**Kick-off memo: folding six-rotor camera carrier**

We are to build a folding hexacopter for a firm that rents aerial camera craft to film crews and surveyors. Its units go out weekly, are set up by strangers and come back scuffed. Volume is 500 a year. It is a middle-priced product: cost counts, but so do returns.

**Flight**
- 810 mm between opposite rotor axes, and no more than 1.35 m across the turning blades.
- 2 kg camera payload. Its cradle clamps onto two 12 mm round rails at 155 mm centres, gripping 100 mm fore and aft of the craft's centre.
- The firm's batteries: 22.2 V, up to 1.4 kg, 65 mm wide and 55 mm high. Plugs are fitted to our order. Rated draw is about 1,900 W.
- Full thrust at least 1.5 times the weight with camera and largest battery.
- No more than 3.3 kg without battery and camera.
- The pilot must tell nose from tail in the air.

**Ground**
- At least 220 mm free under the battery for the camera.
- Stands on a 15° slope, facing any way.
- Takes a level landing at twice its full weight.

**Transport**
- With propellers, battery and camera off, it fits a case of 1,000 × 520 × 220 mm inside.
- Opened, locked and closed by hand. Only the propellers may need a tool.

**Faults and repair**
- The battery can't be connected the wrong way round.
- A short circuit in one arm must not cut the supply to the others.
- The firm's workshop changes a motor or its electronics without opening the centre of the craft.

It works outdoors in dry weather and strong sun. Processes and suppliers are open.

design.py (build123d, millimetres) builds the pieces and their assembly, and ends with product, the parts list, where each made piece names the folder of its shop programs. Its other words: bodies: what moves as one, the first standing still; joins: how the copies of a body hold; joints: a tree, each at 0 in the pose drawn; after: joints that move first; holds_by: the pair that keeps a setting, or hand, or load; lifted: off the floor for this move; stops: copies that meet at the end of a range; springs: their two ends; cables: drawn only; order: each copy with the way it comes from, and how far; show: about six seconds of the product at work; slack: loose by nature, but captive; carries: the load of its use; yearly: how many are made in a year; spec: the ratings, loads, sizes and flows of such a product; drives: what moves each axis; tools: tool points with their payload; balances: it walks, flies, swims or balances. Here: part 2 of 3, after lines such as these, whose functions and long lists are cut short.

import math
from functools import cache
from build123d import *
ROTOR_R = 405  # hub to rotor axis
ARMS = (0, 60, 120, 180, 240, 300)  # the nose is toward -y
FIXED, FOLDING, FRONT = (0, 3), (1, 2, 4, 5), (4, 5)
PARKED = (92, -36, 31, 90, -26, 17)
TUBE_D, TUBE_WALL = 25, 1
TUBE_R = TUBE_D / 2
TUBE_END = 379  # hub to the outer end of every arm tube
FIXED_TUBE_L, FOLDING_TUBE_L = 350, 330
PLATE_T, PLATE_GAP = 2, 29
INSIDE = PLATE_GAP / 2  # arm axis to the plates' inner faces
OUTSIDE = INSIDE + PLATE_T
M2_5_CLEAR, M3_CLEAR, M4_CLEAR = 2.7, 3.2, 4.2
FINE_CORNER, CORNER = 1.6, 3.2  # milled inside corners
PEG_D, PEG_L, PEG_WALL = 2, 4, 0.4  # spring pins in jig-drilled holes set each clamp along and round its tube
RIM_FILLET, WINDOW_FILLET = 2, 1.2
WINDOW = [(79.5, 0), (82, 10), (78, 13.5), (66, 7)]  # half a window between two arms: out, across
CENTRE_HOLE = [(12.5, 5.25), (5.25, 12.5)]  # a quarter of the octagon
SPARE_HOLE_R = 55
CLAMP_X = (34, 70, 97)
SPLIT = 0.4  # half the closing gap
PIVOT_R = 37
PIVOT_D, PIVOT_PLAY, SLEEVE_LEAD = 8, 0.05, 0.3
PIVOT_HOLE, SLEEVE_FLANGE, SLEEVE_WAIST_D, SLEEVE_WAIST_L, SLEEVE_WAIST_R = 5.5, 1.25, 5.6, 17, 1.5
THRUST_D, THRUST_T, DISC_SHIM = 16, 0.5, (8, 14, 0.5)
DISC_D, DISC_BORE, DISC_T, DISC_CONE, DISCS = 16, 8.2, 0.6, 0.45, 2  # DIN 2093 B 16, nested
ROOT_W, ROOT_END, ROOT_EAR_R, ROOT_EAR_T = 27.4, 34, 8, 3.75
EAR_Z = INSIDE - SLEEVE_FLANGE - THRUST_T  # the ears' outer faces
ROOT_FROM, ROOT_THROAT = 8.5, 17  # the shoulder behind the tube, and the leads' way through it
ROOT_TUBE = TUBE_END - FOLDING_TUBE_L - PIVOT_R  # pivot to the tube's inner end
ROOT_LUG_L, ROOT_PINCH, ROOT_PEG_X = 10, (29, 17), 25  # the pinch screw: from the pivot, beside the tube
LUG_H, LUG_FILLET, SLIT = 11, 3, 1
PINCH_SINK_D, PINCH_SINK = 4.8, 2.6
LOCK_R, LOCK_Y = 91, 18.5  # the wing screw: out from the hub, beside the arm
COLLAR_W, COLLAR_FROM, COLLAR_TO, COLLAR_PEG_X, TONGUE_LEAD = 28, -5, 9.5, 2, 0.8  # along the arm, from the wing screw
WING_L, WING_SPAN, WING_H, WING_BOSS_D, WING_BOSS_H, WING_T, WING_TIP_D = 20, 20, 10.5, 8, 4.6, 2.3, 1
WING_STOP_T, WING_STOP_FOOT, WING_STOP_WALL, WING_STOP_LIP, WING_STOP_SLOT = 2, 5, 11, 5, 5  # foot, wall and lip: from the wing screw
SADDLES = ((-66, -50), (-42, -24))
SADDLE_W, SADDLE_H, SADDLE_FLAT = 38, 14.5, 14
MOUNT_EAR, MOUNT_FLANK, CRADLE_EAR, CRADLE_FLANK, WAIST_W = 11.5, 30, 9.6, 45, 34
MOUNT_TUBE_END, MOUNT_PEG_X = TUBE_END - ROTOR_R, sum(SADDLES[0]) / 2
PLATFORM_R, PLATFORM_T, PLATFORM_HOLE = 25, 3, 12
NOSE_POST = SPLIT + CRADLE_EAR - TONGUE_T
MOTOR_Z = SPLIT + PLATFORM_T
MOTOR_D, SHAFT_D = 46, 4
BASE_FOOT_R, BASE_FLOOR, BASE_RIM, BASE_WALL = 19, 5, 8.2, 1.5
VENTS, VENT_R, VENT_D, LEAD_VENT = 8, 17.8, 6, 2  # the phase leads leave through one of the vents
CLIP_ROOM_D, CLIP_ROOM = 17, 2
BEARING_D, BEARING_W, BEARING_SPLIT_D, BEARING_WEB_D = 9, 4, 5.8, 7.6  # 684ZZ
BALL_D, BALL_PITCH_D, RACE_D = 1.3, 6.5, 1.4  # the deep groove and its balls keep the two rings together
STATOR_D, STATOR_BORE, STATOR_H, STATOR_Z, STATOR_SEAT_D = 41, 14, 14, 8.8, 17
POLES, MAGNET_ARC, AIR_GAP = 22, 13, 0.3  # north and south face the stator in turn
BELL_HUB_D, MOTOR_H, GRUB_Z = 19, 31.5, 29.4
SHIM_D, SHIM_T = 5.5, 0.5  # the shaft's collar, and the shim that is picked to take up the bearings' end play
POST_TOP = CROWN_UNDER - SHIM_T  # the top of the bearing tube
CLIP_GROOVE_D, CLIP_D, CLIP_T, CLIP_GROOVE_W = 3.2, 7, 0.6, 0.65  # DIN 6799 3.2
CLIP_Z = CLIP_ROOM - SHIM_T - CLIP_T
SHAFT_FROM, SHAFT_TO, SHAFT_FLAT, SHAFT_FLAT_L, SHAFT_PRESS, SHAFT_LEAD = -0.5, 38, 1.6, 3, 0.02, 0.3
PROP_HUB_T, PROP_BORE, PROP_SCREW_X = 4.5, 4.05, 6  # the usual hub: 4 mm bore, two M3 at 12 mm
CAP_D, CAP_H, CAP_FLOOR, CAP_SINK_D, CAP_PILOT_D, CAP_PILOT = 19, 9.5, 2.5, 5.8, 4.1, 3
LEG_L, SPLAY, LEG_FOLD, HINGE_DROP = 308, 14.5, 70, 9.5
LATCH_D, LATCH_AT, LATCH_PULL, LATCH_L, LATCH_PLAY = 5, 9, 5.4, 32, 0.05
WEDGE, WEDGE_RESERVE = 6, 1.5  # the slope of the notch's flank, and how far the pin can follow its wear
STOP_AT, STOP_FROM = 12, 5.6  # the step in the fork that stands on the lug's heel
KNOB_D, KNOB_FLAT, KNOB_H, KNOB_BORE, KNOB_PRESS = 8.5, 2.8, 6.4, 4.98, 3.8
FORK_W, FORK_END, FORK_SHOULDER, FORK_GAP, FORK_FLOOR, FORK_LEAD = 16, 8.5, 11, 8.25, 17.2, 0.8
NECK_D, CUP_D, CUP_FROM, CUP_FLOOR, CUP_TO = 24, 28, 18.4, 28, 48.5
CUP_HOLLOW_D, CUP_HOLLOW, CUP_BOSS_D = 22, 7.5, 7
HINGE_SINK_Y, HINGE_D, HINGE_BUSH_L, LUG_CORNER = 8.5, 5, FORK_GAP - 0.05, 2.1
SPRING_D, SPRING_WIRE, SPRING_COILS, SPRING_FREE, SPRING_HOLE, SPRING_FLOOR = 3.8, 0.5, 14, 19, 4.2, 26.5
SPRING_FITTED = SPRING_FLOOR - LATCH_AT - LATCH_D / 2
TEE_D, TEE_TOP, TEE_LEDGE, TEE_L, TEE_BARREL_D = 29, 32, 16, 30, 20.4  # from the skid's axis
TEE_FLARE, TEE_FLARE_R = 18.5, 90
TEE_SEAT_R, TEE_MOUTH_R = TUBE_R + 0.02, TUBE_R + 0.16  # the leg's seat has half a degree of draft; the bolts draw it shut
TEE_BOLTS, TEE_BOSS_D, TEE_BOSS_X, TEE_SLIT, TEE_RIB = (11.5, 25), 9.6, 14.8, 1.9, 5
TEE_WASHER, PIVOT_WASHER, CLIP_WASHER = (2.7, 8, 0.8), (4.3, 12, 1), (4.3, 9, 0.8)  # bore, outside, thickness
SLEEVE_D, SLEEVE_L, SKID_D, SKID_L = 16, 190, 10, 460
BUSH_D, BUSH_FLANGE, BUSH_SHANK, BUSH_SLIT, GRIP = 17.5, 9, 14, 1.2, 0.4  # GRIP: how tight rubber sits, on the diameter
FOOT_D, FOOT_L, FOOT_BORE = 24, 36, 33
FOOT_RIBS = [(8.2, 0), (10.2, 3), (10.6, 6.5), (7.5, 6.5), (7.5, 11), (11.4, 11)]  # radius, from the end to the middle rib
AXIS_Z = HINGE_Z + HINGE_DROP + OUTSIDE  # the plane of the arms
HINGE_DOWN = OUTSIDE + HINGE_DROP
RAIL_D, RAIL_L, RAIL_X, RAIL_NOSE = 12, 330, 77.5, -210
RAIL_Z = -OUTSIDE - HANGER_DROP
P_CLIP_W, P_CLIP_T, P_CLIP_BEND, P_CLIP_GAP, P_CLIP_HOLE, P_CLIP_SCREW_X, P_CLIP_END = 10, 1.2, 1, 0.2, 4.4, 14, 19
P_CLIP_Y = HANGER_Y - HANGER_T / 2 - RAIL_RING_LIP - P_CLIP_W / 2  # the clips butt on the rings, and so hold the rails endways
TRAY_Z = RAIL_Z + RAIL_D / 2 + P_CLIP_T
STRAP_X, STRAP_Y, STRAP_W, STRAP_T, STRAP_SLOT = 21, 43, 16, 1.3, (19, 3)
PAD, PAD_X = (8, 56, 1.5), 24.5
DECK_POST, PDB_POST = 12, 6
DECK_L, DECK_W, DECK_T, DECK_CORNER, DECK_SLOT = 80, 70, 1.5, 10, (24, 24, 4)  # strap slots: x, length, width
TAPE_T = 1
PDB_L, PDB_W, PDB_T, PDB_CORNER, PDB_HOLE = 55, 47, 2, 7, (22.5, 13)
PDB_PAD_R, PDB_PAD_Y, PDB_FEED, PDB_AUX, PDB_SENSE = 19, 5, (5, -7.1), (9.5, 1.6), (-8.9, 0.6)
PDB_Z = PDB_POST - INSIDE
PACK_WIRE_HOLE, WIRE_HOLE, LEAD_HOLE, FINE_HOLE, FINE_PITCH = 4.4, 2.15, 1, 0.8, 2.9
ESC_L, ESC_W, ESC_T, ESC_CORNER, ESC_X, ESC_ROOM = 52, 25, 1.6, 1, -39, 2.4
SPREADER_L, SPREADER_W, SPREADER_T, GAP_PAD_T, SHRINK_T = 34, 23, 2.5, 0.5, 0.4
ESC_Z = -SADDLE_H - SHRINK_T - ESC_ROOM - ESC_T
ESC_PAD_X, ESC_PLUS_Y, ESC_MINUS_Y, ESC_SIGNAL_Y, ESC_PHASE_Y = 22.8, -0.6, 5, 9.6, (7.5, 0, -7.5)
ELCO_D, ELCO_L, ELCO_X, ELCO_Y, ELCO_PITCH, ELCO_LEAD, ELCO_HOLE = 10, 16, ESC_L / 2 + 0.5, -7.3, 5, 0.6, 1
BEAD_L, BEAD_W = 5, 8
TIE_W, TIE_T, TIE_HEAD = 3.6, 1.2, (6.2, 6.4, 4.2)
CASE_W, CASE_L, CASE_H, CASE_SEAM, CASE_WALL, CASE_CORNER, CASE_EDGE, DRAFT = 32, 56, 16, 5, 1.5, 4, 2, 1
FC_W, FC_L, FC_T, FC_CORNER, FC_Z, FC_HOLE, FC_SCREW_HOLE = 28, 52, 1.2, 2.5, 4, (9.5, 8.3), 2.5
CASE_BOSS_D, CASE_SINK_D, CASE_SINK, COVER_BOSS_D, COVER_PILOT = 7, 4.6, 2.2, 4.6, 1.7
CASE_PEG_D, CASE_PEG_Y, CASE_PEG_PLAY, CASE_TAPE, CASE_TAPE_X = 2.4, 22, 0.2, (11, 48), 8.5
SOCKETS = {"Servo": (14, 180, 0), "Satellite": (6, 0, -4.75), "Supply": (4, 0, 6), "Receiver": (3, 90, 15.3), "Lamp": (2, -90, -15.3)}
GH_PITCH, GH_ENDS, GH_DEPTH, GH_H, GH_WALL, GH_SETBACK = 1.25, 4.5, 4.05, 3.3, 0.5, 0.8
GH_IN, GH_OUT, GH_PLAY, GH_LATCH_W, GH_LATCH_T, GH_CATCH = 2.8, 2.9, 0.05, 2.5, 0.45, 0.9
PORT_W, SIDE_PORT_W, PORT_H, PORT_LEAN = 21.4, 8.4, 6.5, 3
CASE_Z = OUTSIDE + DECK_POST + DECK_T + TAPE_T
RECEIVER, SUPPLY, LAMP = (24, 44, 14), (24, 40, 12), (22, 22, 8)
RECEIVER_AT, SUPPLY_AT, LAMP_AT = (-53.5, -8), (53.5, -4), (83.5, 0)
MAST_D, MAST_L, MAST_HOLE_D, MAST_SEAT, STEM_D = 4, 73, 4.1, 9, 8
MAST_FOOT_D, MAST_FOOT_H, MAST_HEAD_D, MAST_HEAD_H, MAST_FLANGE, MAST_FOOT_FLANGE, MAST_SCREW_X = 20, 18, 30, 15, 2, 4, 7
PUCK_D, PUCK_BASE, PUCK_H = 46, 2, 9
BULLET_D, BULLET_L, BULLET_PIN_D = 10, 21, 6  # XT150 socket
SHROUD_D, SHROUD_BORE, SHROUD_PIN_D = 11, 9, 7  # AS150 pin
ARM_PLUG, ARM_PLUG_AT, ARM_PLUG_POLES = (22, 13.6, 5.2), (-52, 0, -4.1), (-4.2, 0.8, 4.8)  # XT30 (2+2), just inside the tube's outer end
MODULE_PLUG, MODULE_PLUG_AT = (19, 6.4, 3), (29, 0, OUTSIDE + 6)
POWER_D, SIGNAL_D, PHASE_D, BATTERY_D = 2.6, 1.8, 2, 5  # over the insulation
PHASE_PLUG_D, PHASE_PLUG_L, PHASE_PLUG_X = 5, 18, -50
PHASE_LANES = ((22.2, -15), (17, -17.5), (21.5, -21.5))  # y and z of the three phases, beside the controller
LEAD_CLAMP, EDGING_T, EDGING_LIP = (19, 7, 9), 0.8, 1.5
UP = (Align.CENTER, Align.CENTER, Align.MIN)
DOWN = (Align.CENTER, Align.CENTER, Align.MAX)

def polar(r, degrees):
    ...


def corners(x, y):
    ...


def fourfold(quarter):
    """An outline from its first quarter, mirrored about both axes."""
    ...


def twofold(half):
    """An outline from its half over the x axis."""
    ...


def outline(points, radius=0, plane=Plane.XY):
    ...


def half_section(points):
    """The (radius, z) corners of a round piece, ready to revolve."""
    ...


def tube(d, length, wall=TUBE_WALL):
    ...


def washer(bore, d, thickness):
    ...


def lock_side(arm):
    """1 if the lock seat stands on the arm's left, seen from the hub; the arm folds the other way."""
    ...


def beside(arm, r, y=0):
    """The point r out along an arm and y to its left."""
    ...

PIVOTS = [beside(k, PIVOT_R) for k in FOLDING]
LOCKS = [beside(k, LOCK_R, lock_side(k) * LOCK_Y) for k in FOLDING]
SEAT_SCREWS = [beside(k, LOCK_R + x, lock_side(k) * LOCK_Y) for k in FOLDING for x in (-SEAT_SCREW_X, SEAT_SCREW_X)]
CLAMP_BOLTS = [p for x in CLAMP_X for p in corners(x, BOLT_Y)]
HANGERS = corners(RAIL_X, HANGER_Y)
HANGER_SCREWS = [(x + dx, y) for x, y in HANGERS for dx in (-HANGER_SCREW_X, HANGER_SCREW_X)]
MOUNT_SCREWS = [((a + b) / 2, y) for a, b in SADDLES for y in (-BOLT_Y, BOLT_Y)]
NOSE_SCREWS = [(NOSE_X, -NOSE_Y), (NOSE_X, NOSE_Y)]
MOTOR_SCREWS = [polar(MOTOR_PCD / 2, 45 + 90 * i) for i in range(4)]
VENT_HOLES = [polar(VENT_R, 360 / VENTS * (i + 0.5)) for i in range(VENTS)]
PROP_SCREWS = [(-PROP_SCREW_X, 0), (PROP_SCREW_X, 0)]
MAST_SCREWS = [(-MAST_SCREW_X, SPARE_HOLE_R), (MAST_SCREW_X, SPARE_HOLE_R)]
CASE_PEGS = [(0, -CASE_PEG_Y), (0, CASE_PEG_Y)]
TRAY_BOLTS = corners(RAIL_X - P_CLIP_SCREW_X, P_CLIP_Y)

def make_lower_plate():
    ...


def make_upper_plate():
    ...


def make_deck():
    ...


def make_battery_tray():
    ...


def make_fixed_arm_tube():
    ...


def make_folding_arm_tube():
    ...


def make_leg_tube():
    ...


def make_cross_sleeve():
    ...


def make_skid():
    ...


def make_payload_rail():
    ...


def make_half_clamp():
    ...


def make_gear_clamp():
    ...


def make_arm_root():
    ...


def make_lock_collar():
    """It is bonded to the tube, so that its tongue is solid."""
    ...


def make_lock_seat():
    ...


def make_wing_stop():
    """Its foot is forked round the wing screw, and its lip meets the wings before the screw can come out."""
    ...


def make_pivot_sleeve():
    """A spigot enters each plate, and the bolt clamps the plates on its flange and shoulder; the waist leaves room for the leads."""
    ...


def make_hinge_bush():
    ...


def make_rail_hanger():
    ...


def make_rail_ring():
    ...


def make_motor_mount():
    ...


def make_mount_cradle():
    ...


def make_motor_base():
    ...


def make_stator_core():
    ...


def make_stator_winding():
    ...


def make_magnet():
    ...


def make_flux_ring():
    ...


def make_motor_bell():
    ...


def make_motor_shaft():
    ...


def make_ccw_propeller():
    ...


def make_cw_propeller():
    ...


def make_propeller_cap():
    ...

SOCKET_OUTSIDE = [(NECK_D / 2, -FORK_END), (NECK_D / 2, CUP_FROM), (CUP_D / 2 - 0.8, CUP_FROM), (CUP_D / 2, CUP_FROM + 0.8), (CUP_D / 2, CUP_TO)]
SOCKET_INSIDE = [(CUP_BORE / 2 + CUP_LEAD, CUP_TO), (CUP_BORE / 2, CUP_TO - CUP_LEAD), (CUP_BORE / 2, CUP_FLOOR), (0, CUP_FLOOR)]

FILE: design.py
def make_leg_socket():
    with BuildPart() as socket:
        revolve(half_section([(0, -FORK_END), *SOCKET_OUTSIDE, *SOCKET_INSIDE]))
        with BuildSketch(Plane.XZ) as fork:  # narrow, round-ended tines
            Polygon(*((side * x, z) for side in (1, -1) for x, z in ((FORK_W / 2, -FORK_END), (FORK_W / 2, FORK_SHOULDER), (CUP_D, FORK_SHOULDER), (CUP_D, CUP_TO))[::side]), align=None)
            fillet(fork.vertices().group_by(Axis.Y)[0], FORK_W / 2 - 1)
            fillet([v for v in fork.vertices() if abs(v.Y - FORK_SHOULDER) < 0.01 and abs(v.X) < FORK_W], CORNER)
            with Locations((0, LATCH_AT + (LATCH_PULL - WEDGE_RESERVE) / 2)):
                SlotCenterToCenter(LATCH_PULL + WEDGE_RESERVE, LATCH_D + LATCH_PLAY, rotation=90, mode=Mode.SUBTRACT)
        extrude(amount=CUP_D, both=True, mode=Mode.INTERSECT)
        with BuildSketch(Plane.YZ):  # the gap, with a lead-in for the lug
            half = [(FORK_GAP / 2 + FORK_LEAD, -FORK_END), (FORK_GAP / 2, FORK_LEAD - FORK_END), (FORK_GAP / 2, STOP_AT)]
            Polygon(*half, *((-y, z) for y, z in reversed(half)), align=None)
        extrude(amount=CUP_D, both=True, mode=Mode.SUBTRACT)
        with BuildSketch(Plane.XY.offset(STOP_AT)):  # the latch pin's room ends at the step
            with Locations((STOP_FROM, 0)):
                RectangleRounded(CUP_D, FORK_GAP, 3, align=(Align.MAX, Align.CENTER))
        extrude(amount=FORK_FLOOR - STOP_AT, mode=Mode.SUBTRACT)
        with Locations((0, 0, CUP_FLOOR - CUP_HOLLOW)):
            add(washer(CUP_BOSS_D, CUP_HOLLOW_D, CUP_HOLLOW), mode=Mode.SUBTRACT)
        Cylinder(SPRING_HOLE / 2, SPRING_FLOOR, align=UP, mode=Mode.SUBTRACT)
        with Locations(Plane.XZ.offset(NECK_D / 2)):  # the pivot screw is sunk in one tine and threaded in the other
            CounterBoreHole(M3_CLEAR / 2, CAP_SINK_D / 2, NECK_D / 2 - HINGE_SINK_Y, NECK_D / 2)
            Hole(3 / 2)
    return socket.part


def make_latch_knob():
    with BuildPart() as knob:
        with Locations((0, 0, KNOB_FLAT)):
            Sphere(KNOB_D / 2)
        Box(KNOB_D, KNOB_D, KNOB_H, align=UP, mode=Mode.INTERSECT)
        Cylinder(KNOB_BORE / 2, KNOB_PRESS, align=UP, mode=Mode.SUBTRACT)  # it is pressed until the pin's end meets the floor
    return knob.part


def make_latch_spring():
    return tube(SPRING_D, SPRING_FITTED, SPRING_WIRE)


def tee_web(barrel_r, ledge_r):
    """The barrel's section, with flanks that rise to the collar's width."""
    x, z = polar(barrel_r, math.degrees(math.atan2(TEE_LEDGE, ledge_r) - math.acos(barrel_r / math.hypot(TEE_LEDGE, ledge_r))))
    with BuildPart() as web:
        with BuildSketch(Plane.XZ):
            Circle(barrel_r)
            Polygon((x, z), (ledge_r, TEE_LEDGE), (-ledge_r, TEE_LEDGE), (-x, z), align=None)
        extrude(amount=TEE_L / 2, both=True)
    return web.part


def tee_room():
    """The seat of the leg tube, the hollow under it, and the slit that lets the bolts draw both seats shut."""
    with BuildPart() as room:
        revolve(half_section([(0, 0), (TUBE_R - 1.1, 0), (TUBE_R - 0.8, TEE_LEDGE), (0, TEE_LEDGE)]))
        add(tee_web(SLEEVE_D / 2 - 0.4, TUBE_R), mode=Mode.INTERSECT)
        with BuildSketch(Plane.YZ):  # the lower bolt runs in a rib
            Trapezoid(TEE_RIB + 0.6, TEE_LEDGE, 90 - DRAFT, align=(Align.CENTER, Align.MIN))
        extrude(amount=TEE_D, both=True, mode=Mode.SUBTRACT)
        revolve(half_section([(0, TEE_LEDGE), (TEE_SEAT_R, TEE_LEDGE), (TEE_MOUTH_R, TEE_TOP - 0.6), (TEE_MOUTH_R + 0.6, TEE_TOP), (0, TEE_TOP)]))
        with BuildSketch(Plane.XZ):
            Trapezoid(TEE_SLIT, TEE_TOP, 90 + DRAFT * 0.6, align=(Align.CENTER, Align.MIN))
        extrude(amount=TEE_L / 2, both=True)
    return room.part


def make_tee():
    with BuildPart() as tee:
        add(tee_web(TEE_BARREL_D / 2, TEE_D / 2))
        with BuildSketch(Plane.XZ):  # the collar flares into the barrel's ends
            with BuildLine():
                flare = RadiusArc((TEE_D / 2, TEE_LEDGE), (TEE_FLARE, -TEE_BARREL_D / 2), -TEE_FLARE_R)
                Polyline(flare @ 1, (0, -TEE_BARREL_D / 2), (0, TEE_LEDGE), flare @ 0)
            make_face()
        revolve(mode=Mode.INTERSECT)
        with Locations((0, 0, TEE_LEDGE)):
            Cylinder(TEE_D / 2, TEE_TOP - TEE_LEDGE, align=UP)
        bolts = [Plane.YZ * Pos(0, z) for z in TEE_BOLTS]
        with BuildSketch(*bolts):
            Circle(TEE_BOSS_D / 2)
        extrude(amount=TEE_BOSS_X, both=True, taper=2)
        add(tee_room(), mode=Mode.SUBTRACT)
        with Locations(Plane.XZ):
            Hole(SLEEVE_D / 2)
        with BuildSketch(*bolts):
            Circle(M2_5_CLEAR / 2)
        extrude(amount=TEE_BOSS_X, both=True, taper=-DRAFT * 0.6, mode=Mode.SUBTRACT)
    return tee.part


def make_skid_bush():
    bore, shank = (SKID_D - GRIP) / 2, SLEEVE_D / 2 - TUBE_WALL + GRIP / 2
    with BuildPart() as bush:
        revolve(half_section([(bore, -BUSH_SHANK), (shank - 0.6, -BUSH_SHANK), (shank, 1 - BUSH_SHANK), (shank, 0), (BUSH_D / 2, 0),
                              (BUSH_D / 2, BUSH_FLANGE - 1), (BUSH_D / 2 - 1, BUSH_FLANGE), (bore, BUSH_FLANGE)]))
        Box(BUSH_D, BUSH_SLIT, BUSH_FLANGE, align=(Align.MIN, Align.CENTER, Align.MIN), mode=Mode.SUBTRACT)
    return bush.part


def make_foot():
    near = [(0, FOOT_L), *((r, FOOT_L - z) for r, z in FOOT_RIBS)]
    far = [*reversed(FOOT_RIBS), ((SKID_D - GRIP) / 2, 0), ((SKID_D - GRIP) / 2, FOOT_BORE), (0, FOOT_BORE), near[0]]
    with BuildPart() as foot:
        with BuildSketch(Plane.XZ):
            with BuildLine():
                Polyline(near)
                ThreePointArc(near[-1], (FOOT_D / 2, FOOT_L / 2), far[0])
                Polyline(far)
            make_face()
        revolve()
    return foot.part


# ================================================================ electronics
PDB_PACK_PADS, PDB_MODULE_PADS = [(-PDB_FEED[0], PDB_FEED[1]), PDB_FEED], [PDB_AUX, (PDB_AUX[0], -PDB_AUX[1])]  # plus, minus
PDB_ARM_PADS = [[beside(k, PDB_PAD_R, side * PDB_PAD_Y) for side in (-1, 1)] for k in range(6)]
ESC_SUPPLY_PADS, ESC_PHASE_PADS = [(ESC_PAD_X, ESC_PLUS_Y), (ESC_PAD_X, ESC_MINUS_Y)], [(-ESC_PAD_X, y) for y in ESC_PHASE_Y]
ESC_SIGNAL_PADS = [(ESC_PAD_X + side * FINE_PITCH / 2, ESC_SIGNAL_Y) for side in (-1, 1)]
ELCO_HOLES = [(ESC_PAD_X, ELCO_Y + side * ELCO_PITCH / 2) for side in (-1, 1)]
PDB_SENSE_PADS = [(PDB_SENSE[0], PDB_SENSE[1] + side * FINE_PITCH / 2) for side in (1, -1)]
SERVO_PAIRS = (None, 3, 2, 4, 5, 1, 0)  # the front plug's pairs from the left: the pack's voltage, and each rotor's throttle


def board(length, width, thickness, corner, *holes):
    """holes: a diameter and its places."""
    with BuildPart() as bare:
        with BuildSketch():
            RectangleRounded(length, width, corner)
            for d, places in holes:
                with Locations(places):
                    Circle(d / 2, mode=Mode.SUBTRACT)
        extrude(amount=thickness)
    return bare.part


def make_power_board():
    return board(PDB_L, PDB_W, PDB_T, PDB_CORNER, (M3_CLEAR, corners(*PDB_HOLE)), (PACK_WIRE_HOLE, PDB_PACK_PADS), (WIRE_HOLE, sum(PDB_ARM_PADS, [])),
                 (LEAD_HOLE, PDB_MODULE_PADS), (FINE_HOLE, PDB_SENSE_PADS))


def make_speed_controller_board():
    return board(ESC_L, ESC_W, ESC_T, ESC_CORNER, (WIRE_HOLE, ESC_SUPPLY_PADS + ESC_PHASE_PADS), (FINE_HOLE, ESC_SIGNAL_PADS), (ELCO_HOLE, ELCO_HOLES))


def make_flight_board():
    return board(FC_W, FC_L, FC_T, FC_CORNER, (FC_SCREW_HOLE, corners(*FC_HOLE)))


def make_heat_spreader():
    return board(SPREADER_L, SPREADER_W, SPREADER_T, 2)


def case_block(depth, edge, inset):
    """A drafted block with its rim on z = 0, that far inside the case's skin."""
    with BuildPart() as block:
        with BuildSketch():
            RectangleRounded(CASE_W - 2 * inset, CASE_L - 2 * inset, CASE_CORNER - inset)
        extrude(amount=depth - inset, taper=DRAFT)
        fillet(block.edges().group_by(Axis.Z)[-1], max(edge - inset, 0.5))
    return block.part


def case_shell(depth, edge):
    with BuildPart() as shell:
        add(case_block(depth, edge, 0))
        add(case_block(depth, edge, CASE_WALL), mode=Mode.SUBTRACT)
    return shell.part


def edge_at(turn, length, width):
    """How far out the edge lies that faces that way."""
    return (width if turn % 180 else length) / 2


def case_ports(beyond=0):
    """The room for the plugs and a fingertip on their latches, in each wall of the cover and that far beyond it."""
    with BuildPart() as ports:
        for name, width in (("Servo", PORT_W), ("Satellite", PORT_W), ("Receiver", SIDE_PORT_W), ("Lamp", SIDE_PORT_W)):
            _, turn, along = SOCKETS[name]
            with BuildSketch(Rot(0, 0, turn) * Pos(along if turn % 180 else 0, edge_at(turn, CASE_L, CASE_W) + beyond) * Rot(90, 0, 0)):
                Trapezoid(width, PORT_H, 90 - PORT_LEAN, align=(Align.CENTER, Align.MIN))
            extrude(amount=2 * CASE_WALL + beyond)
    return ports.part


def make_controller_tray():
    with BuildPart() as tray:
        with Locations(Pos(0, 0, CASE_SEAM) * Rot(180, 0, 0)):
            add(case_shell(CASE_SEAM, CASE_EDGE / 2))
        with Locations(corners(*FC_HOLE)):
            Cone(CASE_BOSS_D / 2 + 0.1, CASE_BOSS_D / 2, FC_Z, align=UP)
            Cylinder(CASE_SINK_D / 2, CASE_SINK, align=UP, mode=Mode.SUBTRACT)
            Hole(FC_SCREW_HOLE / 2)
        with Locations(CASE_PEGS):  # they set the gyroscope's heading on the deck
            Cone(CASE_PEG_D / 2 - 0.1, CASE_PEG_D / 2, TAPE_T + DECK_T, align=DOWN)
    return tray.part


def make_controller_cover():
    top, boss = CASE_H - CASE_SEAM, FC_Z + FC_T - CASE_SEAM
    with BuildPart() as cover:
        add(case_shell(top, CASE_EDGE))
        with Locations([(x, y, boss) for x, y in corners(*FC_HOLE)]):
            Cone(COVER_BOSS_D / 2, COVER_BOSS_D / 2 + 0.15, top - boss - CASE_WALL / 2, align=UP)
            Cone(COVER_PILOT / 2 + 0.05, COVER_PILOT / 2 - 0.05, top - boss - CASE_WALL - 1, align=UP, mode=Mode.SUBTRACT)
        add(case_ports(), mode=Mode.SUBTRACT)
    return cover.part


def mast_end(d, height, flange):
    """A flange on z = 0 with a stem that the mast is bonded into."""
    return [(d / 2, 0), (d / 2, flange), (STEM_D / 2 + 1.5, flange), (STEM_D / 2, flange + 1.5), (STEM_D / 2, height - 0.5), (STEM_D / 2 - 0.5, height)]


def make_mast_foot():
    with BuildPart() as foot:
        revolve(half_section([(0, 0), *mast_end(MAST_FOOT_D, MAST_FOOT_H, MAST_FOOT_FLANGE), (0, MAST_FOOT_H)]))
        with Locations((0, 0, MAST_FOOT_H)):
            Hole(MAST_HOLE_D / 2, MAST_SEAT)
        with Locations([(x, 0) for x, _ in MAST_SCREWS]):  # two screws, so that the compass can't turn
            Hole(2.5 / 2)
    return foot.part


def make_mast_head():
    with BuildPart() as head:
        revolve(half_section([(0, 0), *mast_end(MAST_HEAD_D, MAST_HEAD_H, MAST_FLANGE), (0, MAST_HEAD_H)]))
        with Locations((0, 0, MAST_HEAD_H)):
            Hole(MAST_HOLE_D / 2, MAST_SEAT)
    return head.part


# ================================================================ bought parts
SOCKET_HEAD = {2.5: (4.5, 2), 3: (5.5, 2.5), 4: (7, 3)}  # ISO 4762: head, key
BUTTON_HEAD = {2.5: (4.7, 1.4, 1.5), 3: (5.7, 1.65, 2), 4: (7.6, 2.2, 2.5)}  # ISO 7380: head, height, key
LOCK_NUT = {2.5: (5, 2, 2.75), 3: (5.5, 2.4, 4), 4: (7, 3.2, 5)}  # across flats, hexagon's height, height


def hexagon(across_flats, z=0):
    with BuildSketch(Plane.XY.offset(z)) as shape:
        RegularPolygon(across_flats / 2, 6, major_radius=False)
    return shape.sketch


@cache
def make_cap_screw(d, length):
    head, key = SOCKET_HEAD[d]
    with BuildPart() as screw:
        revolve(half_section([(0, -length), (0.38 * d, -length), (d / 2, 0.12 * d - length), (d / 2, 0), (head / 2, 0), (head / 2, 0.9 * d), (head / 2 - 0.1 * d, d), (0, d)]))
        extrude(hexagon(key, d), amount=-0.55 * d, mode=Mode.SUBTRACT)
    return screw.part


@cache
def make_button_screw(d, length):
    head, height, key = BUTTON_HEAD[d]
    with BuildPart() as screw:
        Cylinder(head / 2, height, align=UP)
        fillet(screw.edges().group_by(Axis.Z)[-1], height - 0.2)
        Cylinder(d / 2, length, align=DOWN)
        extrude(hexagon(key, height), amount=-0.7 * height, mode=Mode.SUBTRACT)
    return screw.part


def make_grub_screw():
    with BuildPart() as screw:
        Cylinder(2.5 / 2, 4, align=DOWN)
        chamfer(screw.edges().group_by(Axis.Z)[0], 0.3)
        extrude(hexagon(1.3), amount=-1.5, mode=Mode.SUBTRACT)
    return screw.part


def make_case_screw():
    with BuildPart() as screw:
        revolve(half_section([(0, -9.5), (0.2, -9.5), (1.1, -7.7), (1.1, 0), (2.1, 0), (2.1, 1), (1.4, 1.8), (0, 1.8)]))
        with Locations((0, 0, 1.8)):
            Box(2, 0.5, 2, mode=Mode.SUBTRACT)
            Box(0.5, 2, 2, mode=Mode.SUBTRACT)
    return screw.part


@cache
def make_lock_nut(d, flange=0):
    flats, *heights = LOCK_NUT[d]
    hexagon_h, height = (h + (1 if flange else 0) for h in heights)
    with BuildPart() as nut:
        extrude(hexagon(flats), amount=hexagon_h)
        Cylinder(0.47 * flats, height, align=UP)
        fillet(nut.edges().group_by(Axis.Z)[-1], 0.2 * d)
        if flange:
            revolve(half_section([(0, 0), (flange / 2, 0), (flange / 2, 0.6), (flats / 2 - 0.2, 1.5), (0, 1.5)]))
        Hole(d / 2)
    return nut.part


@cache
def make_standoff(length, d=3):
    with BuildPart() as standoff:
        extrude(hexagon(LOCK_NUT[d][0]), amount=length)
        Hole(d / 2)
    return standoff.part


def make_wing_screw():
    lobe = 0.165 * WING_SPAN
    with BuildPart() as screw:
        Cone(WING_BOSS_D / 2, WING_BOSS_D / 2 - 0.5, WING_BOSS_H, align=UP)
        with BuildSketch(Plane.XZ):
            with Locations((WING_SPAN / 2 - lobe, WING_H - lobe)):
                Circle(lobe)
            Polygon((1, 1), (3, 1), (WING_SPAN / 2 - 1.3, WING_H - 1.7 * lobe), (WING_SPAN / 2 - 1.8 * lobe, WING_H - 0.55 * lobe), (1, WING_BOSS_H - 0.6), align=None)
            mirror(about=Plane.YZ)
        extrude(amount=WING_T / 2, both=True)
        Cylinder(4 / 2, WING_L, align=DOWN)
        chamfer(screw.edges().group_by(Axis.Z)[0], (4 - WING_TIP_D) / 2)
    return screw.part


def make_thrust_washer():
    return washer(PIVOT_D + 0.1, THRUST_D, THRUST_T)


def make_disc_spring():
    """Unloaded: the upper plate presses each nest and the fork under it 0.4 together, with about 600 N."""
    with BuildPart() as disc:
        revolve(half_section([(DISC_BORE / 2, 0), (DISC_D / 2, DISC_CONE), (DISC_D / 2, DISC_CONE + DISC_T), (DISC_BORE / 2, DISC_T)]))
    return disc.part


def make_spring_pin():
    with BuildPart() as pin:
        Cylinder(PEG_D / 2, PEG_L, align=DOWN)
        chamfer(pin.edges().filter_by(GeomType.CIRCLE), PEG_WALL / 2)
        Hole(PEG_D / 2 - PEG_WALL)
        Box(0.24, PEG_D, PEG_L, align=(Align.CENTER, Align.MAX, Align.MAX), mode=Mode.SUBTRACT)
    return pin.part


def make_p_clip():
    """Its straight leg lies on z = 0, and the rail runs along y."""
    loop, bend = (RAIL_D + P_CLIP_T) / 2, P_CLIP_BEND + P_CLIP_T / 2
    middle, upper = loop + P_CLIP_T / 2, 1.5 * P_CLIP_T + P_CLIP_GAP
    fall = math.degrees(math.asin((middle - upper - bend) / (loop + bend)))
    heel = polar(loop + bend, fall)[0]
    with BuildPart() as clip:
        with BuildLine(Plane.XZ) as path:
            Line((P_CLIP_END, P_CLIP_T / 2), (0, P_CLIP_T / 2))
            CenterArc((0, middle), loop, -90, -270 - fall)
            CenterArc((heel, upper + bend), bend, 180 - fall, 90 + fall)
            Line((heel, upper), (P_CLIP_END, upper))
        with BuildSketch(Plane.YZ * Pos(0, P_CLIP_T / 2, P_CLIP_END)):
            Rectangle(P_CLIP_W, P_CLIP_T)
        sweep(path=path.line)
        with Locations((P_CLIP_SCREW_X, 0)):
            Hole(P_CLIP_HOLE / 2)
        fillet(clip.edges().filter_by(Axis.Z).group_by(Axis.X)[-1], 0.4 * P_CLIP_W)
    return clip.part


def make_battery_strap():
    web = 2 * STRAP_X - STRAP_SLOT[1]
    with BuildPart() as strap:
        with BuildSketch(Plane.XZ):
            between = Rectangle(web, PLATE_T, align=(Align.CENTER, Align.MIN))
            offset(amount=STRAP_T)
            add(between, mode=Mode.SUBTRACT)
        extrude(amount=STRAP_W / 2, both=True)
    return strap.part


def make_shaft_shim():
    return washer(SHAFT_D + 0.05, SHIM_D, SHIM_T)


def make_bearing_outer_ring():
    with BuildPart() as ring:
        add(tube(BEARING_D, BEARING_W, (BEARING_D - BEARING_SPLIT_D - 0.2) / 2))
        chamfer(ring.edges().filter_by(GeomType.CIRCLE).group_by(SortBy.RADIUS)[-1], 0.15)
        with Locations((0, 0, BEARING_W / 2)):
            Torus(BALL_PITCH_D / 2, BALL_D / 2)
    return ring.part


def make_bearing_inner_ring():
    with BuildPart() as ring:
        add(washer(SHAFT_D, BEARING_SPLIT_D - 0.2, BEARING_W))
        with Locations((0, 0, BEARING_W / 2)):
            Torus(BALL_PITCH_D / 2, RACE_D / 2, mode=Mode.SUBTRACT)
    return ring.part


def make_shaft_clip():
    with BuildPart() as clip:
        with BuildSketch():
            Circle(CLIP_D / 2)
            Circle(CLIP_GROOVE_D / 2, mode=Mode.SUBTRACT)
            Polygon(*twofold([(0.5, 1.35), (1, 1.35), (CLIP_D / 2, 2.2)]), align=None, mode=Mode.SUBTRACT)
        extrude(amount=CLIP_T)
    return clip.part


def make_sleeve_grommet(hole, bore, length):
    seat, flange = hole / 2 + 0.1, hole / 2 + 1
    with BuildPart() as grommet:
        revolve(half_section([(bore / 2, -1), (flange, -1), (flange, 0), (seat, 0), (seat, length), (bore / 2, length)]))
    return grommet.part


def make_latch_pin():
    with BuildPart() as pin:
        Cylinder(LATCH_D / 2, LATCH_L, align=UP)
        chamfer(pin.edges().filter_by(GeomType.CIRCLE), 0.4)
    return pin.part


def make_gap_pad():
    return board(SPREADER_L, SPREADER_W, GAP_PAD_T, 2)


def make_shrink_sleeve():
    """Shrunk over the spreader, the board's edges and its parts."""
    edge, inset = ESC_W / 2, SPREADER_W / 2
    half = [(inset, -GAP_PAD_T - SPREADER_T), (inset, 0), (edge, 0), (edge, ESC_T), (inset, ESC_T), (inset, ESC_T + ESC_ROOM)]
    with BuildPart() as film:
        with BuildSketch(Plane.YZ):
            stack = Polygon(*half, *((-y, z) for y, z in reversed(half)), align=None)
            offset(amount=SHRINK_T)
            add(stack, mode=Mode.SUBTRACT)
        extrude(amount=ESC_L / 2, both=True)
    return film.part


def make_capacitor():
    """It lies off the board's end, and its two leads are bent down into their holes."""
    with BuildPart() as elco:
        Cylinder(ELCO_D / 2, ELCO_L, rotation=(0, 90, 0), align=UP)
        fillet(elco.edges().filter_by(GeomType.CIRCLE), 0.6)
        with Locations([(x - ELCO_X, y - ELCO_Y) for x, y in ELCO_HOLES]):
            Cylinder(ELCO_LEAD / 2, ESC_T + ELCO_LEAD, align=DOWN)
            with Locations((-ELCO_LEAD, 0)):
                Box(ELCO_L / 2, ELCO_LEAD + 0.1, ELCO_LEAD, align=(Align.MIN, Align.CENTER, Align.CENTER))
    return elco.part


def make_staking_bead():
    """Silicone round the board's end, over the capacitor's leads and against its base."""
    with BuildPart() as bead:
        with Locations((ELCO_X, ELCO_Y, -1)):
            Box(BEAD_L, BEAD_W, 1 + ESC_T + ESC_ROOM, align=(Align.MAX, Align.CENTER, Align.MIN))
        Box(ESC_L, ESC_W, ESC_T, align=UP, mode=Mode.SUBTRACT)
        with Locations((ELCO_X, ELCO_Y, ESC_T + ELCO_LEAD / 2)):
            add(make_capacitor(), mode=Mode.SUBTRACT)
    return bead.part


def make_cable_tie():
    rail = (WAIST_W / 2, MOTOR_Z)
    touch = polar(TUBE_R, math.degrees(math.atan2(rail[1], rail[0]) + math.acos(TUBE_R / math.hypot(*rail))))
    half = [touch, rail, (WAIST_W / 2, -CRADLE_EAR), (SPREADER_W / 2 + SHRINK_T, ESC_Z - GAP_PAD_T - SPREADER_T - SHRINK_T)]
    with BuildPart() as tie:
        with BuildSketch(Plane.YZ):
            with BuildLine():
                left = [(-y, z) for y, z in reversed(half)]
                Polyline(*half, *left)
                ThreePointArc(left[-1], (0, TUBE_R), touch)
            bundle = make_face()
            offset(amount=TIE_T)
            add(bundle, mode=Mode.SUBTRACT)
        extrude(amount=TIE_W / 2, both=True)
        with Locations((0, 0, TUBE_R + TIE_T / 4)):
            Box(*TIE_HEAD, align=UP)
    return tie.part


def socket_width(ways):
    return (ways - 1) * GH_PITCH + GH_ENDS


def make_socket(ways):
    """It stands on the board, with its mouth on y = 0; the latch catches behind the ridge on its roof."""
    with BuildPart() as socket:
        Box(socket_width(ways), GH_DEPTH, GH_H, align=(Align.CENTER, Align.MAX, Align.MIN))
        Box(GH_LATCH_W, GH_CATCH, GH_H + GH_LATCH_T, align=(Align.CENTER, Align.MAX, Align.MIN))
        with Locations((0, 0, GH_H / 2)):
            Box(socket_width(ways) - 4 * GH_WALL + 2 * GH_PLAY, GH_IN, GH_H - 2 * GH_WALL, align=(Align.CENTER, Align.MAX, Align.CENTER), mode=Mode.SUBTRACT)
    return socket.part


def make_plug(ways):
    under, top, barb = GH_H + GH_LATCH_T + GH_PLAY, GH_H + 2 * GH_LATCH_T + GH_PLAY, -GH_CATCH - GH_PLAY
    with BuildPart() as plug:
        with Locations((0, -GH_IN, GH_H / 2)):
            Box(socket_width(ways) - 4 * GH_WALL, GH_IN + GH_OUT, GH_H - 2 * GH_WALL - 2 * GH_PLAY, align=(Align.CENTER, Align.MIN, Align.CENTER))
        with BuildSketch(Plane.YZ):  # the latch, with its sloping nose
            Polygon((GH_OUT, GH_H / 2), (GH_OUT, top), (-GH_IN, top), (-GH_IN, under), (barb - GH_LATCH_T, GH_H + GH_PLAY), (barb, GH_H + GH_PLAY), (barb, under),
                    (GH_OUT - GH_CATCH, under), (GH_OUT - GH_CATCH, GH_H / 2), align=None)
        extrude(amount=GH_LATCH_W / 2, both=True)
    return plug.part


def make_lead_plug(length, width, height):
    """Plug and socket, pushed together; the two cut edges are their key."""
    with BuildPart() as plug:
        Box(length, width, height)
        chamfer(plug.edges().filter_by(Axis.X).group_by(Axis.Y)[-1], height / 4)
    return plug.part


def make_module(width, length, height):
    with BuildPart() as module:
        with BuildSketch():
            RectangleRounded(width, length, 3)
        extrude(amount=height)
        fillet(module.edges().group_by(Axis.Z)[-1], 1.5)
    return module.part


def make_tape(width, length, margin=2):
    return board(width - 2 * margin, length - 2 * margin, TAPE_T, 1)


def make_puck_base():
    with BuildPart() as base:
        Cylinder(PUCK_D / 2, PUCK_BASE, align=UP)
        chamfer(base.edges().group_by(Axis.Z)[0], 0.8)
    return base.part


def make_puck_dome():
    with BuildPart() as dome:
        Cylinder(PUCK_D / 2, PUCK_H - PUCK_BASE, align=UP)
        fillet(dome.edges().group_by(Axis.Z)[-1], 5)
    return dome.part


def make_red_battery_plug():
    r = BULLET_D / 2
    with BuildPart() as plug:
        revolve(half_section([(0, 0), (r - 1.5, 0), (r, -2), (r, -BULLET_L / 2), (r - 0.7, -BULLET_L / 2), (r - 0.7, -BULLET_L),
                              (BULLET_PIN_D / 2, -BULLET_L), (BULLET_PIN_D / 2, -BULLET_L / 2), (0, -BULLET_L / 2)]))
    return plug.part


def make_black_battery_plug():
    """A shrouded pin of another size than the red socket, so that the pack fits one way round only."""
    r, pin = SHROUD_D / 2, SHROUD_PIN_D / 2
    with BuildPart() as plug:
        revolve(half_section([(0, 0), (r - 2, 0), (r, -2.5), (r, -BULLET_L), (SHROUD_BORE / 2, -BULLET_L), (SHROUD_BORE / 2, -BULLET_L / 2),
                              (pin, -BULLET_L / 2), (pin, 2 - BULLET_L), (pin - 0.5, 1.5 - BULLET_L), (0, 1.5 - BULLET_L)]))
    return plug.part


def make_phase_plug():
    """Pin and socket, pushed together in their sleeves."""
    r, end = PHASE_PLUG_D / 2, PHASE_PLUG_L
    with BuildPart() as plug:
        revolve(half_section([(0, 0), (r - 1, 0), (r, 2), (r, end / 2), (r - 0.4, end / 2), (r - 0.4, end - 2), (r - 1, end), (0, end)]))
    return plug.part


def make_lead_clamp():
    with BuildPart() as clamp:
        Box(*LEAD_CLAMP, align=UP)
        fillet(clamp.edges().filter_by(Axis.Y).group_by(Axis.Z)[-1], 2)
        with Locations([Plane.XZ * Pos(side * PDB_FEED[0], LEAD_CLAMP[2] / 2) for side in (-1, 1)]):
            Hole(BATTERY_D / 2)
        Hole(M2_5_CLEAR / 2)
    return clamp.part


def make_edging(opening):
    with BuildPart() as edging:
        with BuildSketch(Plane.XY.offset(-EDGING_T)):
            add(outline(opening, WINDOW_FILLET))
            offset(amount=EDGING_LIP)
        extrude(amount=PLATE_T + 2 * EDGING_T)
        with BuildSketch():
            add(outline(opening, WINDOW_FILLET))
            offset(amount=2 * EDGING_LIP)
            add(outline(opening, WINDOW_FILLET), mode=Mode.SUBTRACT)
        extrude(amount=PLATE_T, mode=Mode.SUBTRACT)
        with BuildSketch(Plane.XY.offset(-EDGING_T)):
            add(outline(opening, WINDOW_FILLET))
            offset(amount=-EDGING_T)
        extrude(amount=PLATE_T + 2 * EDGING_T, mode=Mode.SUBTRACT)
    return edging.part


# ================================================================ places
HUB = Pos(0, 0, AXIS_Z)
ALONG_X, ALONG_Y, OVER = Rot(0, 90, 0), Rot(-90, 0, 0), Rot(180, 0, 0)
ARM = [HUB * Rot(0, 0, a) for a in ARMS]
MOUNT = [arm * Pos(ROTOR_R, 0, 0) for arm in ARM]
MOTOR = [mount * Pos(0, 0, MOTOR_Z) for mount in MOUNT]
ROTOR = [motor * Rot(0, 0, parked - a) for motor, parked, a in zip(MOTOR, PARKED, ARMS)]
ESC = [mount * Pos(ESC_X, 0, ESC_Z) for mount in MOUNT]
FOLD = [ARM[k] * Rot(90 - 90 * lock_side(k), 0, 0) for k in FOLDING]  # mirrored arms carry the same pieces upside down
WING_STOPS = [ARM[k] * Pos(LOCK_R, lock_side(k) * LOCK_Y, OUTSIDE) * Rot(0, 0, 90 - 90 * lock_side(k)) for k in FOLDING]  # the wall stands over the arm
SIDE = [HUB, HUB * Rot(0, 0, 180)]
LEG = [side * Pos(CLAMP_X[2], 0, -HINGE_DOWN) * Rot(0, 180 - SPLAY, 0) for side in SIDE]
SKID = [leg * Pos(0, 0, LEG_L) for leg in LEG]
ENDS = (Rot(-90, 0, 0), Rot(90, 0, 0))
CASE = HUB * Pos(0, 0, CASE_Z)
PORTS = {name: CASE * Rot(0, 0, turn) * Pos(along, edge_at(turn, FC_L, FC_W) - GH_SETBACK, FC_Z + FC_T) for name, (_, turn, along) in SOCKETS.items()}
TRAY = HUB * Pos(0, 0, TRAY_Z)
P_CLIPS = [TRAY * Pos(x, y, 0) * Rot(0, 0, 180 if x > 0 else 0) * OVER for x, y in corners(RAIL_X, P_CLIP_Y)]
MAST, RELIEF = HUB * Pos(0, SPARE_HOLE_R, 0), HUB * Pos(0, -SPARE_HOLE_R, -INSIDE)
BEARING_Z = (CLIP_ROOM, POST_TOP - BEARING_W)
BATTERY_PLUG = [Pos(-22, -73, 246) * Rot(0, 21, 0), Pos(-3, -73, 244) * Rot(0, 25, 0)]


def on_hub(places, z, turn=Rot()):
    return [HUB * Pos(x, y, z) * turn for x, y in places]


if __name__ == "__main__":
    half_clamp, gear_clamp, root, collar, seat = make_half_clamp(), make_gear_clamp(), make_arm_root(), make_lock_collar(), make_lock_seat()
    fixed_tube, folding_tube, pivot_sleeve, wing_screw = make_fixed_arm_tube(), make_folding_arm_tube(), make_pivot_sleeve(), make_wing_screw()
    thrust_washer, disc, peg, bead, arm_plug = make_thrust_washer(), make_disc_spring(), make_spring_pin(), make_staking_bead(), make_lead_plug(*ARM_PLUG)
    wing_stop = make_wing_stop()

    mount, cradle, base, bell, flux_ring, shaft = make_motor_mount(), make_mount_cradle(), make_motor_base(), make_motor_bell(), make_flux_ring(), make_motor_shaft()
    core, winding, magnet, outer_ring, inner_ring = make_stator_core(), make_stator_winding(), make_magnet(), make_bearing_outer_ring(), make_bearing_inner_ring()
    shim, clip, grub, ccw, cw, cap = make_shaft_shim(), make_shaft_clip(), make_grub_screw(), make_ccw_propeller(), make_cw_propeller(), make_propeller_cap()
    esc, spreader, gap_pad, shrink, elco, tie = make_speed_controller_board(), make_heat_spreader(), make_gap_pad(), make_shrink_sleeve(), make_capacitor(), make_cable_tie()
    socket, pin, knob, spring, leg_tube, tee = make_leg_socket(), make_latch_pin(), make_latch_knob(), make_latch_spring(), make_leg_tube(), make_tee()
    hinge_bush, cross_sleeve, skid, bush, foot = make_hinge_bush(), make_cross_sleeve(), make_skid(), make_skid_bush(), make_foot()
    hanger, rail_ring, rail, p_clip, strap, case_screw = make_rail_hanger(), make_rail_ring(), make_payload_rail(), make_p_clip(), make_battery_strap(), make_case_screw()
    grommet, root_grommet = make_sleeve_grommet(VENT_D, 4.8, PLATFORM_T + BASE_FLOOR), make_sleeve_grommet(ROOT_THROAT, 15.5, ROOT_TUBE - ROOT_FROM)
    phase_plug, nose_post, clip_legs = make_phase_plug(), make_standoff(NOSE_POST, 2.5), 2 * P_CLIP_T + P_CLIP_GAP
    black = [k for k in range(6) if k not in FRONT]
    assembly = Compound(children=[
        HUB * Pos(0, 0, -OUTSIDE) * make_lower_plate(),  # Lower plate-1
        HUB * Pos(0, 0, INSIDE) * make_upper_plate(),  # Upper plate-1
        *[side * Pos(x, 0, 0) * OVER * half_clamp for side in SIDE for x in CLAMP_X[:2]],  # Half clamp
        *[side * Pos(x, 0, 0) * half_clamp for side in SIDE for x in CLAMP_X],  # Half clamp
        *[side * Pos(CLAMP_X[2], 0, 0) * gear_clamp for side in SIDE],  # Gear clamp
        *[place * make_cap_screw(3, 40) for place in on_hub(CLAMP_BOLTS, -OUTSIDE, OVER)],  # Clamp bolt
        *[place * make_standoff(DECK_POST) for place in on_hub(CLAMP_BOLTS[:4], OUTSIDE)],  # Deck post
        *[place * make_lock_nut(3) for place in on_hub(CLAMP_BOLTS[4:], OUTSIDE)],  # Clamp nut
        *[ARM[k] * Pos(TUBE_END - FIXED_TUBE_L, 0, 0) * ALONG_X * fixed_tube for k in FIXED],  # Fixed arm tube

        *[ARM[k] * Pos(TUBE_END - FOLDING_TUBE_L, 0, 0) * ALONG_X * folding_tube for k in FOLDING],  # Folding arm tube
        *[fold * Pos(PIVOT_R, 0, 0) * root for fold in FOLD],  # Arm root
        *[fold * Pos(PIVOT_R + ROOT_TUBE, 0, 0) * Rot(0, -90, 0) * root_grommet for fold in FOLD],  # Root grommet
        *[fold * Pos(LOCK_R, 0, 0) * collar for fold in FOLD],  # Lock collar
        *[fold * Pos(PIVOT_R + ROOT_PINCH[0], ROOT_PINCH[1], LUG_H / 2 - PINCH_SINK) * make_cap_screw(2.5, 8) for fold in FOLD],  # Pinch screw
        *[place * Pos(MOUNT_PEG_X, 0, SADDLE_H) * peg for place in MOUNT],  # Spring pin
        *[fold * Pos(x, 0, width / 2) * peg for fold in FOLD for x, width in ((PIVOT_R + ROOT_PEG_X, ROOT_W), (LOCK_R + COLLAR_PEG_X, COLLAR_W))],  # Spring pin
        *[side * Pos(CLAMP_X[1], 0, INSIDE) * peg for side in SIDE],  # Spring pin
        *[place * pivot_sleeve for place in on_hub(PIVOTS, -INSIDE)],  # Pivot sleeve
        *[place * thrust_washer for place in on_hub(PIVOTS, SLEEVE_FLANGE - INSIDE)],  # Thrust washer
        *[place * washer(*DISC_SHIM) for place in on_hub(PIVOTS, EAR_Z)],  # Spring shim
        *[place * Pos(0, 0, i * DISC_T) * disc for place in on_hub(PIVOTS, EAR_Z + DISC_SHIM[2]) for i in range(DISCS)],  # Disc spring
        *[place * washer(*PIVOT_WASHER) for place in on_hub(PIVOTS, OUTSIDE)],  # Pivot washer
        *[place * make_cap_screw(4, 40) for place in on_hub(PIVOTS, OUTSIDE + PIVOT_WASHER[2])],  # Pivot bolt
        *[place * make_lock_nut(4, 10) for place in on_hub(PIVOTS, -OUTSIDE, OVER)],  # Pivot nut
        *[ARM[k] * Pos(LOCK_R, lock_side(k) * LOCK_Y, 0) * seat for k in FOLDING],  # Lock seat
        *[place * make_button_screw(2.5, 8) for place in on_hub(SEAT_SCREWS, -OUTSIDE, OVER) + on_hub(SEAT_SCREWS, OUTSIDE + WING_STOP_T)],  # Seat screw
        *[place * wing_screw for place in on_hub(LOCKS, WING_L)],  # Wing screw
        *[place * wing_stop for place in WING_STOPS],  # Wing stop

        *[MOUNT[k] * mount for k in black],  # Black motor mount
        *[MOUNT[k] * mount for k in FRONT],  # Orange motor mount
        *[MOUNT[k] * cradle for k in black],  # Black mount cradle
        *[MOUNT[k] * cradle for k in FRONT],  # Orange mount cradle
        *[place * Pos(x, y, MOUNT_EAR) * make_cap_screw(3, 20) for place in MOUNT for x, y in MOUNT_SCREWS],  # Mount screw
        *[MOUNT[k] * Pos(x, y, SPLIT - NOSE_POST) * nose_post for k in black for x, y in NOSE_SCREWS],  # Nose post
        *[MOUNT[k] * Pos(x, y, SPLIT - NOSE_POST) * nose_post for k in FRONT for x, y in NOSE_SCREWS],  # Orange nose post
        *[place * face * Pos(x, y, z) * make_button_screw(2.5, 6) for place in MOUNT for face, z in ((Rot(), MOTOR_Z), (OVER, CRADLE_EAR)) for x, y in NOSE_SCREWS],  # Nose screw
        *[place * Pos(x, y, SPLIT) * OVER * make_cap_screw(3, 8) for place in MOUNT for x, y in MOTOR_SCREWS],  # Motor screw

        *[MOTOR[k] * base for k in black],  # Black motor base
        *[MOTOR[k] * base for k in FRONT],  # Orange motor base
        *[place * Pos(0, 0, STATOR_Z) * core for place in MOTOR],  # Stator core
        *[place * Pos(0, 0, STATOR_Z) * winding for place in MOTOR],  # Stator winding
        *[place * Pos(*VENT_HOLES[LEAD_VENT], SPLIT) * grommet for place in MOUNT],  # Lead grommet
        *[place * Pos(0, 0, z) * outer_ring for place in MOTOR for z in BEARING_Z],  # Bearing outer ring
        *[place * Pos(0, 0, z) * inner_ring for place in ROTOR for z in BEARING_Z],  # Bearing inner ring
        *[ROTOR[k] * bell for k in black],  # Black motor bell
        *[ROTOR[k] * bell for k in FRONT],  # Orange motor bell
        *[place * Pos(0, 0, STATOR_Z) * flux_ring for place in ROTOR],  # Flux ring
        *[place * Pos(0, 0, STATOR_Z) * Rot(0, 0, 360 / POLES * i) * magnet for place in ROTOR for i in range(POLES)],  # Magnet
        *[place * shaft for place in ROTOR],  # Motor shaft
        *[place * Pos(0, SHAFT_FLAT + 4, GRUB_Z) * ALONG_Y * grub for place in ROTOR],  # Grub screw
        *[place * Pos(0, 0, CLIP_ROOM - SHIM_T) * shim for place in ROTOR],  # Shaft shim
        *[place * Pos(0, 0, CLIP_Z) * clip for place in ROTOR],  # Shaft clip
        *[place * Pos(0, 0, MOTOR_H) * ccw for place in ROTOR[::2]],  # CCW propeller
        *[place * Pos(0, 0, MOTOR_H) * cw for place in ROTOR[1::2]],  # CW propeller
        *[place * Pos(0, 0, MOTOR_H + PROP_HUB_T) * cap for place in ROTOR],  # Propeller cap
        *[place * Pos(x, y, MOTOR_H + PROP_HUB_T + CAP_FLOOR) * make_cap_screw(3, 12) for place in ROTOR for x, y in PROP_SCREWS],  # Propeller screw

        *[place * esc for place in ESC],  # Speed controller board
        *[place * Pos(0, 0, -GAP_PAD_T) * gap_pad for place in ESC],  # Gap pad
        *[place * Pos(0, 0, -GAP_PAD_T - SPREADER_T) * spreader for place in ESC],  # Heat spreader
        *[place * Pos(ELCO_X, ELCO_Y, ESC_T + ELCO_LEAD / 2) * elco for place in ESC],  # Capacitor
        *[place * shrink for place in ESC],  # Shrink sleeve
        *[place * bead for place in ESC],  # Staking bead
        *[place * Pos((SADDLES[0][1] + SADDLES[1][0]) / 2, 0, 0) * tie for place in MOUNT],  # Cable tie
        *[place * Pos(PHASE_PLUG_X, y, z) * Rot(0, -90, 0) * phase_plug for place in MOUNT for y, z in PHASE_LANES],  # Phase plug
        *[place * Pos(ARM_PLUG_AT) * arm_plug for place in MOUNT],  # Arm plug

        *[leg * socket for leg in LEG],  # Leg socket
        *[leg * Pos(0, -HINGE_BUSH_L / 2, 0) * ALONG_Y * hinge_bush for leg in LEG],  # Hinge bush
        *[leg * Pos(0, -HINGE_SINK_Y, 0) * ENDS[1] * make_cap_screw(3, 20) for leg in LEG],  # Hinge screw
        *[leg * Pos(0, -LATCH_L / 2, LATCH_AT) * ALONG_Y * pin for leg in LEG],  # Latch pin
        *[leg * Pos(0, 0, LATCH_AT) * end * Pos(0, 0, LATCH_L / 2 - KNOB_PRESS) * knob for leg in LEG for end in ENDS],  # Latch knob
        *[leg * Pos(0, 0, SPRING_FLOOR - SPRING_FITTED) * spring for leg in LEG],  # Latch spring
        *[leg * Pos(0, 0, CUP_FLOOR) * leg_tube for leg in LEG],  # Leg tube
        *[place * OVER * tee for place in SKID],  # Tee
        *[place * Rot(0, 0, turn) * Pos(TEE_BOSS_X, 0, -z) * ALONG_X * washer(*TEE_WASHER) for place in SKID for turn in (180, 0) for z in TEE_BOLTS],  # Tee washer
        *[place * Pos(-TEE_BOSS_X - TEE_WASHER[2], 0, -z) * Rot(0, -90, 0) * make_cap_screw(2.5, 35) for place in SKID for z in TEE_BOLTS],  # Tee bolt
        *[place * Pos(TEE_BOSS_X + TEE_WASHER[2], 0, -z) * ALONG_X * make_lock_nut(2.5) for place in SKID for z in TEE_BOLTS],  # Tee nut
        *[place * Pos(0, -SLEEVE_L / 2, 0) * ALONG_Y * cross_sleeve for place in SKID],  # Cross sleeve
        *[place * end * Pos(0, 0, SLEEVE_L / 2) * bush for place in SKID for end in ENDS],  # Skid bush
        *[place * Pos(0, -SKID_L / 2, 0) * ALONG_Y * skid for place in SKID],  # Skid
        *[place * end * Pos(0, 0, SKID_L / 2 - FOOT_BORE) * foot for place in SKID for end in ENDS],  # Foot

        *[place * hanger for place in on_hub(HANGERS, RAIL_Z)],  # Rail hanger
        *[place * make_button_screw(2.5, 6) for place in on_hub(HANGER_SCREWS, -INSIDE)],  # Hanger screw
        *[place * rail_ring for place in on_hub(HANGERS, RAIL_Z, ALONG_Y)],  # Rail ring
        *[place * rail for place in on_hub([(RAIL_X, RAIL_NOSE), (-RAIL_X, RAIL_NOSE)], RAIL_Z, ALONG_Y)],  # Payload rail
        TRAY * make_battery_tray(),  # Battery tray-1
        *[place * p_clip for place in P_CLIPS],  # Tray clip
        *[place * Pos(P_CLIP_SCREW_X, 0, clip_legs) * washer(*CLIP_WASHER) for place in P_CLIPS],  # Clip washer
        *[place * Pos(P_CLIP_SCREW_X, 0, clip_legs + CLIP_WASHER[2]) * make_button_screw(4, 12) for place in P_CLIPS],  # Clip screw
        *[TRAY * Pos(x, y, PLATE_T) * make_lock_nut(4) for x, y in TRAY_BOLTS],  # Clip nut
        *[TRAY * Pos(0, y, 0) * strap for y in (-STRAP_Y, STRAP_Y)],  # Battery strap
        *[TRAY * Pos(x, 0, -PAD[2]) * board(*PAD, 1) for x in (-PAD_X, PAD_X)],  # Battery pad

        HUB * Pos(0, 0, PDB_Z) * make_power_board(),  # Power board-1
        *[place * make_standoff(PDB_POST) for place in on_hub(corners(*PDB_HOLE), -INSIDE)],  # Board post
        *[place * make_button_screw(3, 16) for place in on_hub(corners(*PDB_HOLE), -OUTSIDE, OVER)],  # Board screw
        *[place * make_lock_nut(3) for place in on_hub(corners(*PDB_HOLE), PDB_Z + PDB_T)],  # Board nut
        RELIEF * make_lead_clamp(),  # Lead clamp-1
        RELIEF * Pos(0, 0, -PLATE_T) * OVER * make_button_screw(2.5, 16),  # Lead clamp screw-1
        RELIEF * Pos(0, 0, LEAD_CLAMP[2]) * make_lock_nut(2.5),  # Lead clamp nut-1
        HUB * Pos(0, 0, -OUTSIDE) * Rot(0, 0, -90) * make_edging(twofold(WINDOW)),  # Window edging-1
        HUB * Pos(0, 0, INSIDE) * make_edging(fourfold(CENTRE_HOLE)),  # Centre edging-1
        *[place * make_button_screw(3, 6) for place in on_hub(CLAMP_BOLTS[:4], OUTSIDE + DECK_POST + DECK_T)],  # Post screw
        HUB * Pos(0, 0, OUTSIDE + DECK_POST) * make_deck(),  # Deck-1
        *[CASE * Pos(x, 0, -TAPE_T) * make_tape(*CASE_TAPE, 0) for x in (-CASE_TAPE_X, CASE_TAPE_X)],  # Controller tape
        CASE * make_controller_tray(),  # Controller tray-1
        CASE * Pos(0, 0, FC_Z) * make_flight_board(),  # Flight board-1
        CASE * Pos(0, 0, CASE_SEAM) * make_controller_cover(),  # Controller cover-1
        *[CASE * Pos(x, y, CASE_SINK) * OVER * case_screw for x, y in corners(*FC_HOLE)],  # Case screw
        PORTS["Servo"] * make_socket(SOCKETS["Servo"][0]),  # Servo socket-1
        PORTS["Servo"] * make_plug(SOCKETS["Servo"][0]),  # Servo plug-1
        PORTS["Satellite"] * make_socket(SOCKETS["Satellite"][0]),  # Satellite socket-1
        PORTS["Satellite"] * make_plug(SOCKETS["Satellite"][0]),  # Satellite plug-1
        PORTS["Supply"] * make_socket(SOCKETS["Supply"][0]),  # Supply socket-1
        PORTS["Supply"] * make_plug(SOCKETS["Supply"][0]),  # Supply plug-1
        PORTS["Receiver"] * make_socket(SOCKETS["Receiver"][0]),  # Receiver socket-1
        PORTS["Receiver"] * make_plug(SOCKETS["Receiver"][0]),  # Receiver plug-1
        PORTS["Lamp"] * make_socket(SOCKETS["Lamp"][0]),  # Lamp socket-1
        PORTS["Lamp"] * make_plug(SOCKETS["Lamp"][0]),  # Lamp plug-1
        HUB * Pos(MODULE_PLUG_AT) * make_lead_plug(*MODULE_PLUG),  # Module plug-1
        HUB * Pos(*RECEIVER_AT, OUTSIDE) * make_tape(*RECEIVER[:2]),  # Receiver tape-1
        HUB * Pos(*RECEIVER_AT, OUTSIDE + TAPE_T) * make_module(*RECEIVER),  # Receiver-1
        HUB * Pos(*SUPPLY_AT, OUTSIDE) * make_tape(*SUPPLY[:2]),  # Supply tape-1
        HUB * Pos(*SUPPLY_AT, OUTSIDE + TAPE_T) * make_module(*SUPPLY),  # Supply module-1
        HUB * Pos(*LAMP_AT, OUTSIDE) * make_tape(*LAMP[:2]),  # Square tape-1
        HUB * Pos(*LAMP_AT, OUTSIDE + TAPE_T) * make_module(*LAMP),  # Status lamp-1
        MAST * Pos(0, 0, OUTSIDE) * make_mast_foot(),  # Mast foot-1
        *[place * make_button_screw(2.5, 6) for place in on_hub(MAST_SCREWS, INSIDE, OVER)],  # Mast screw
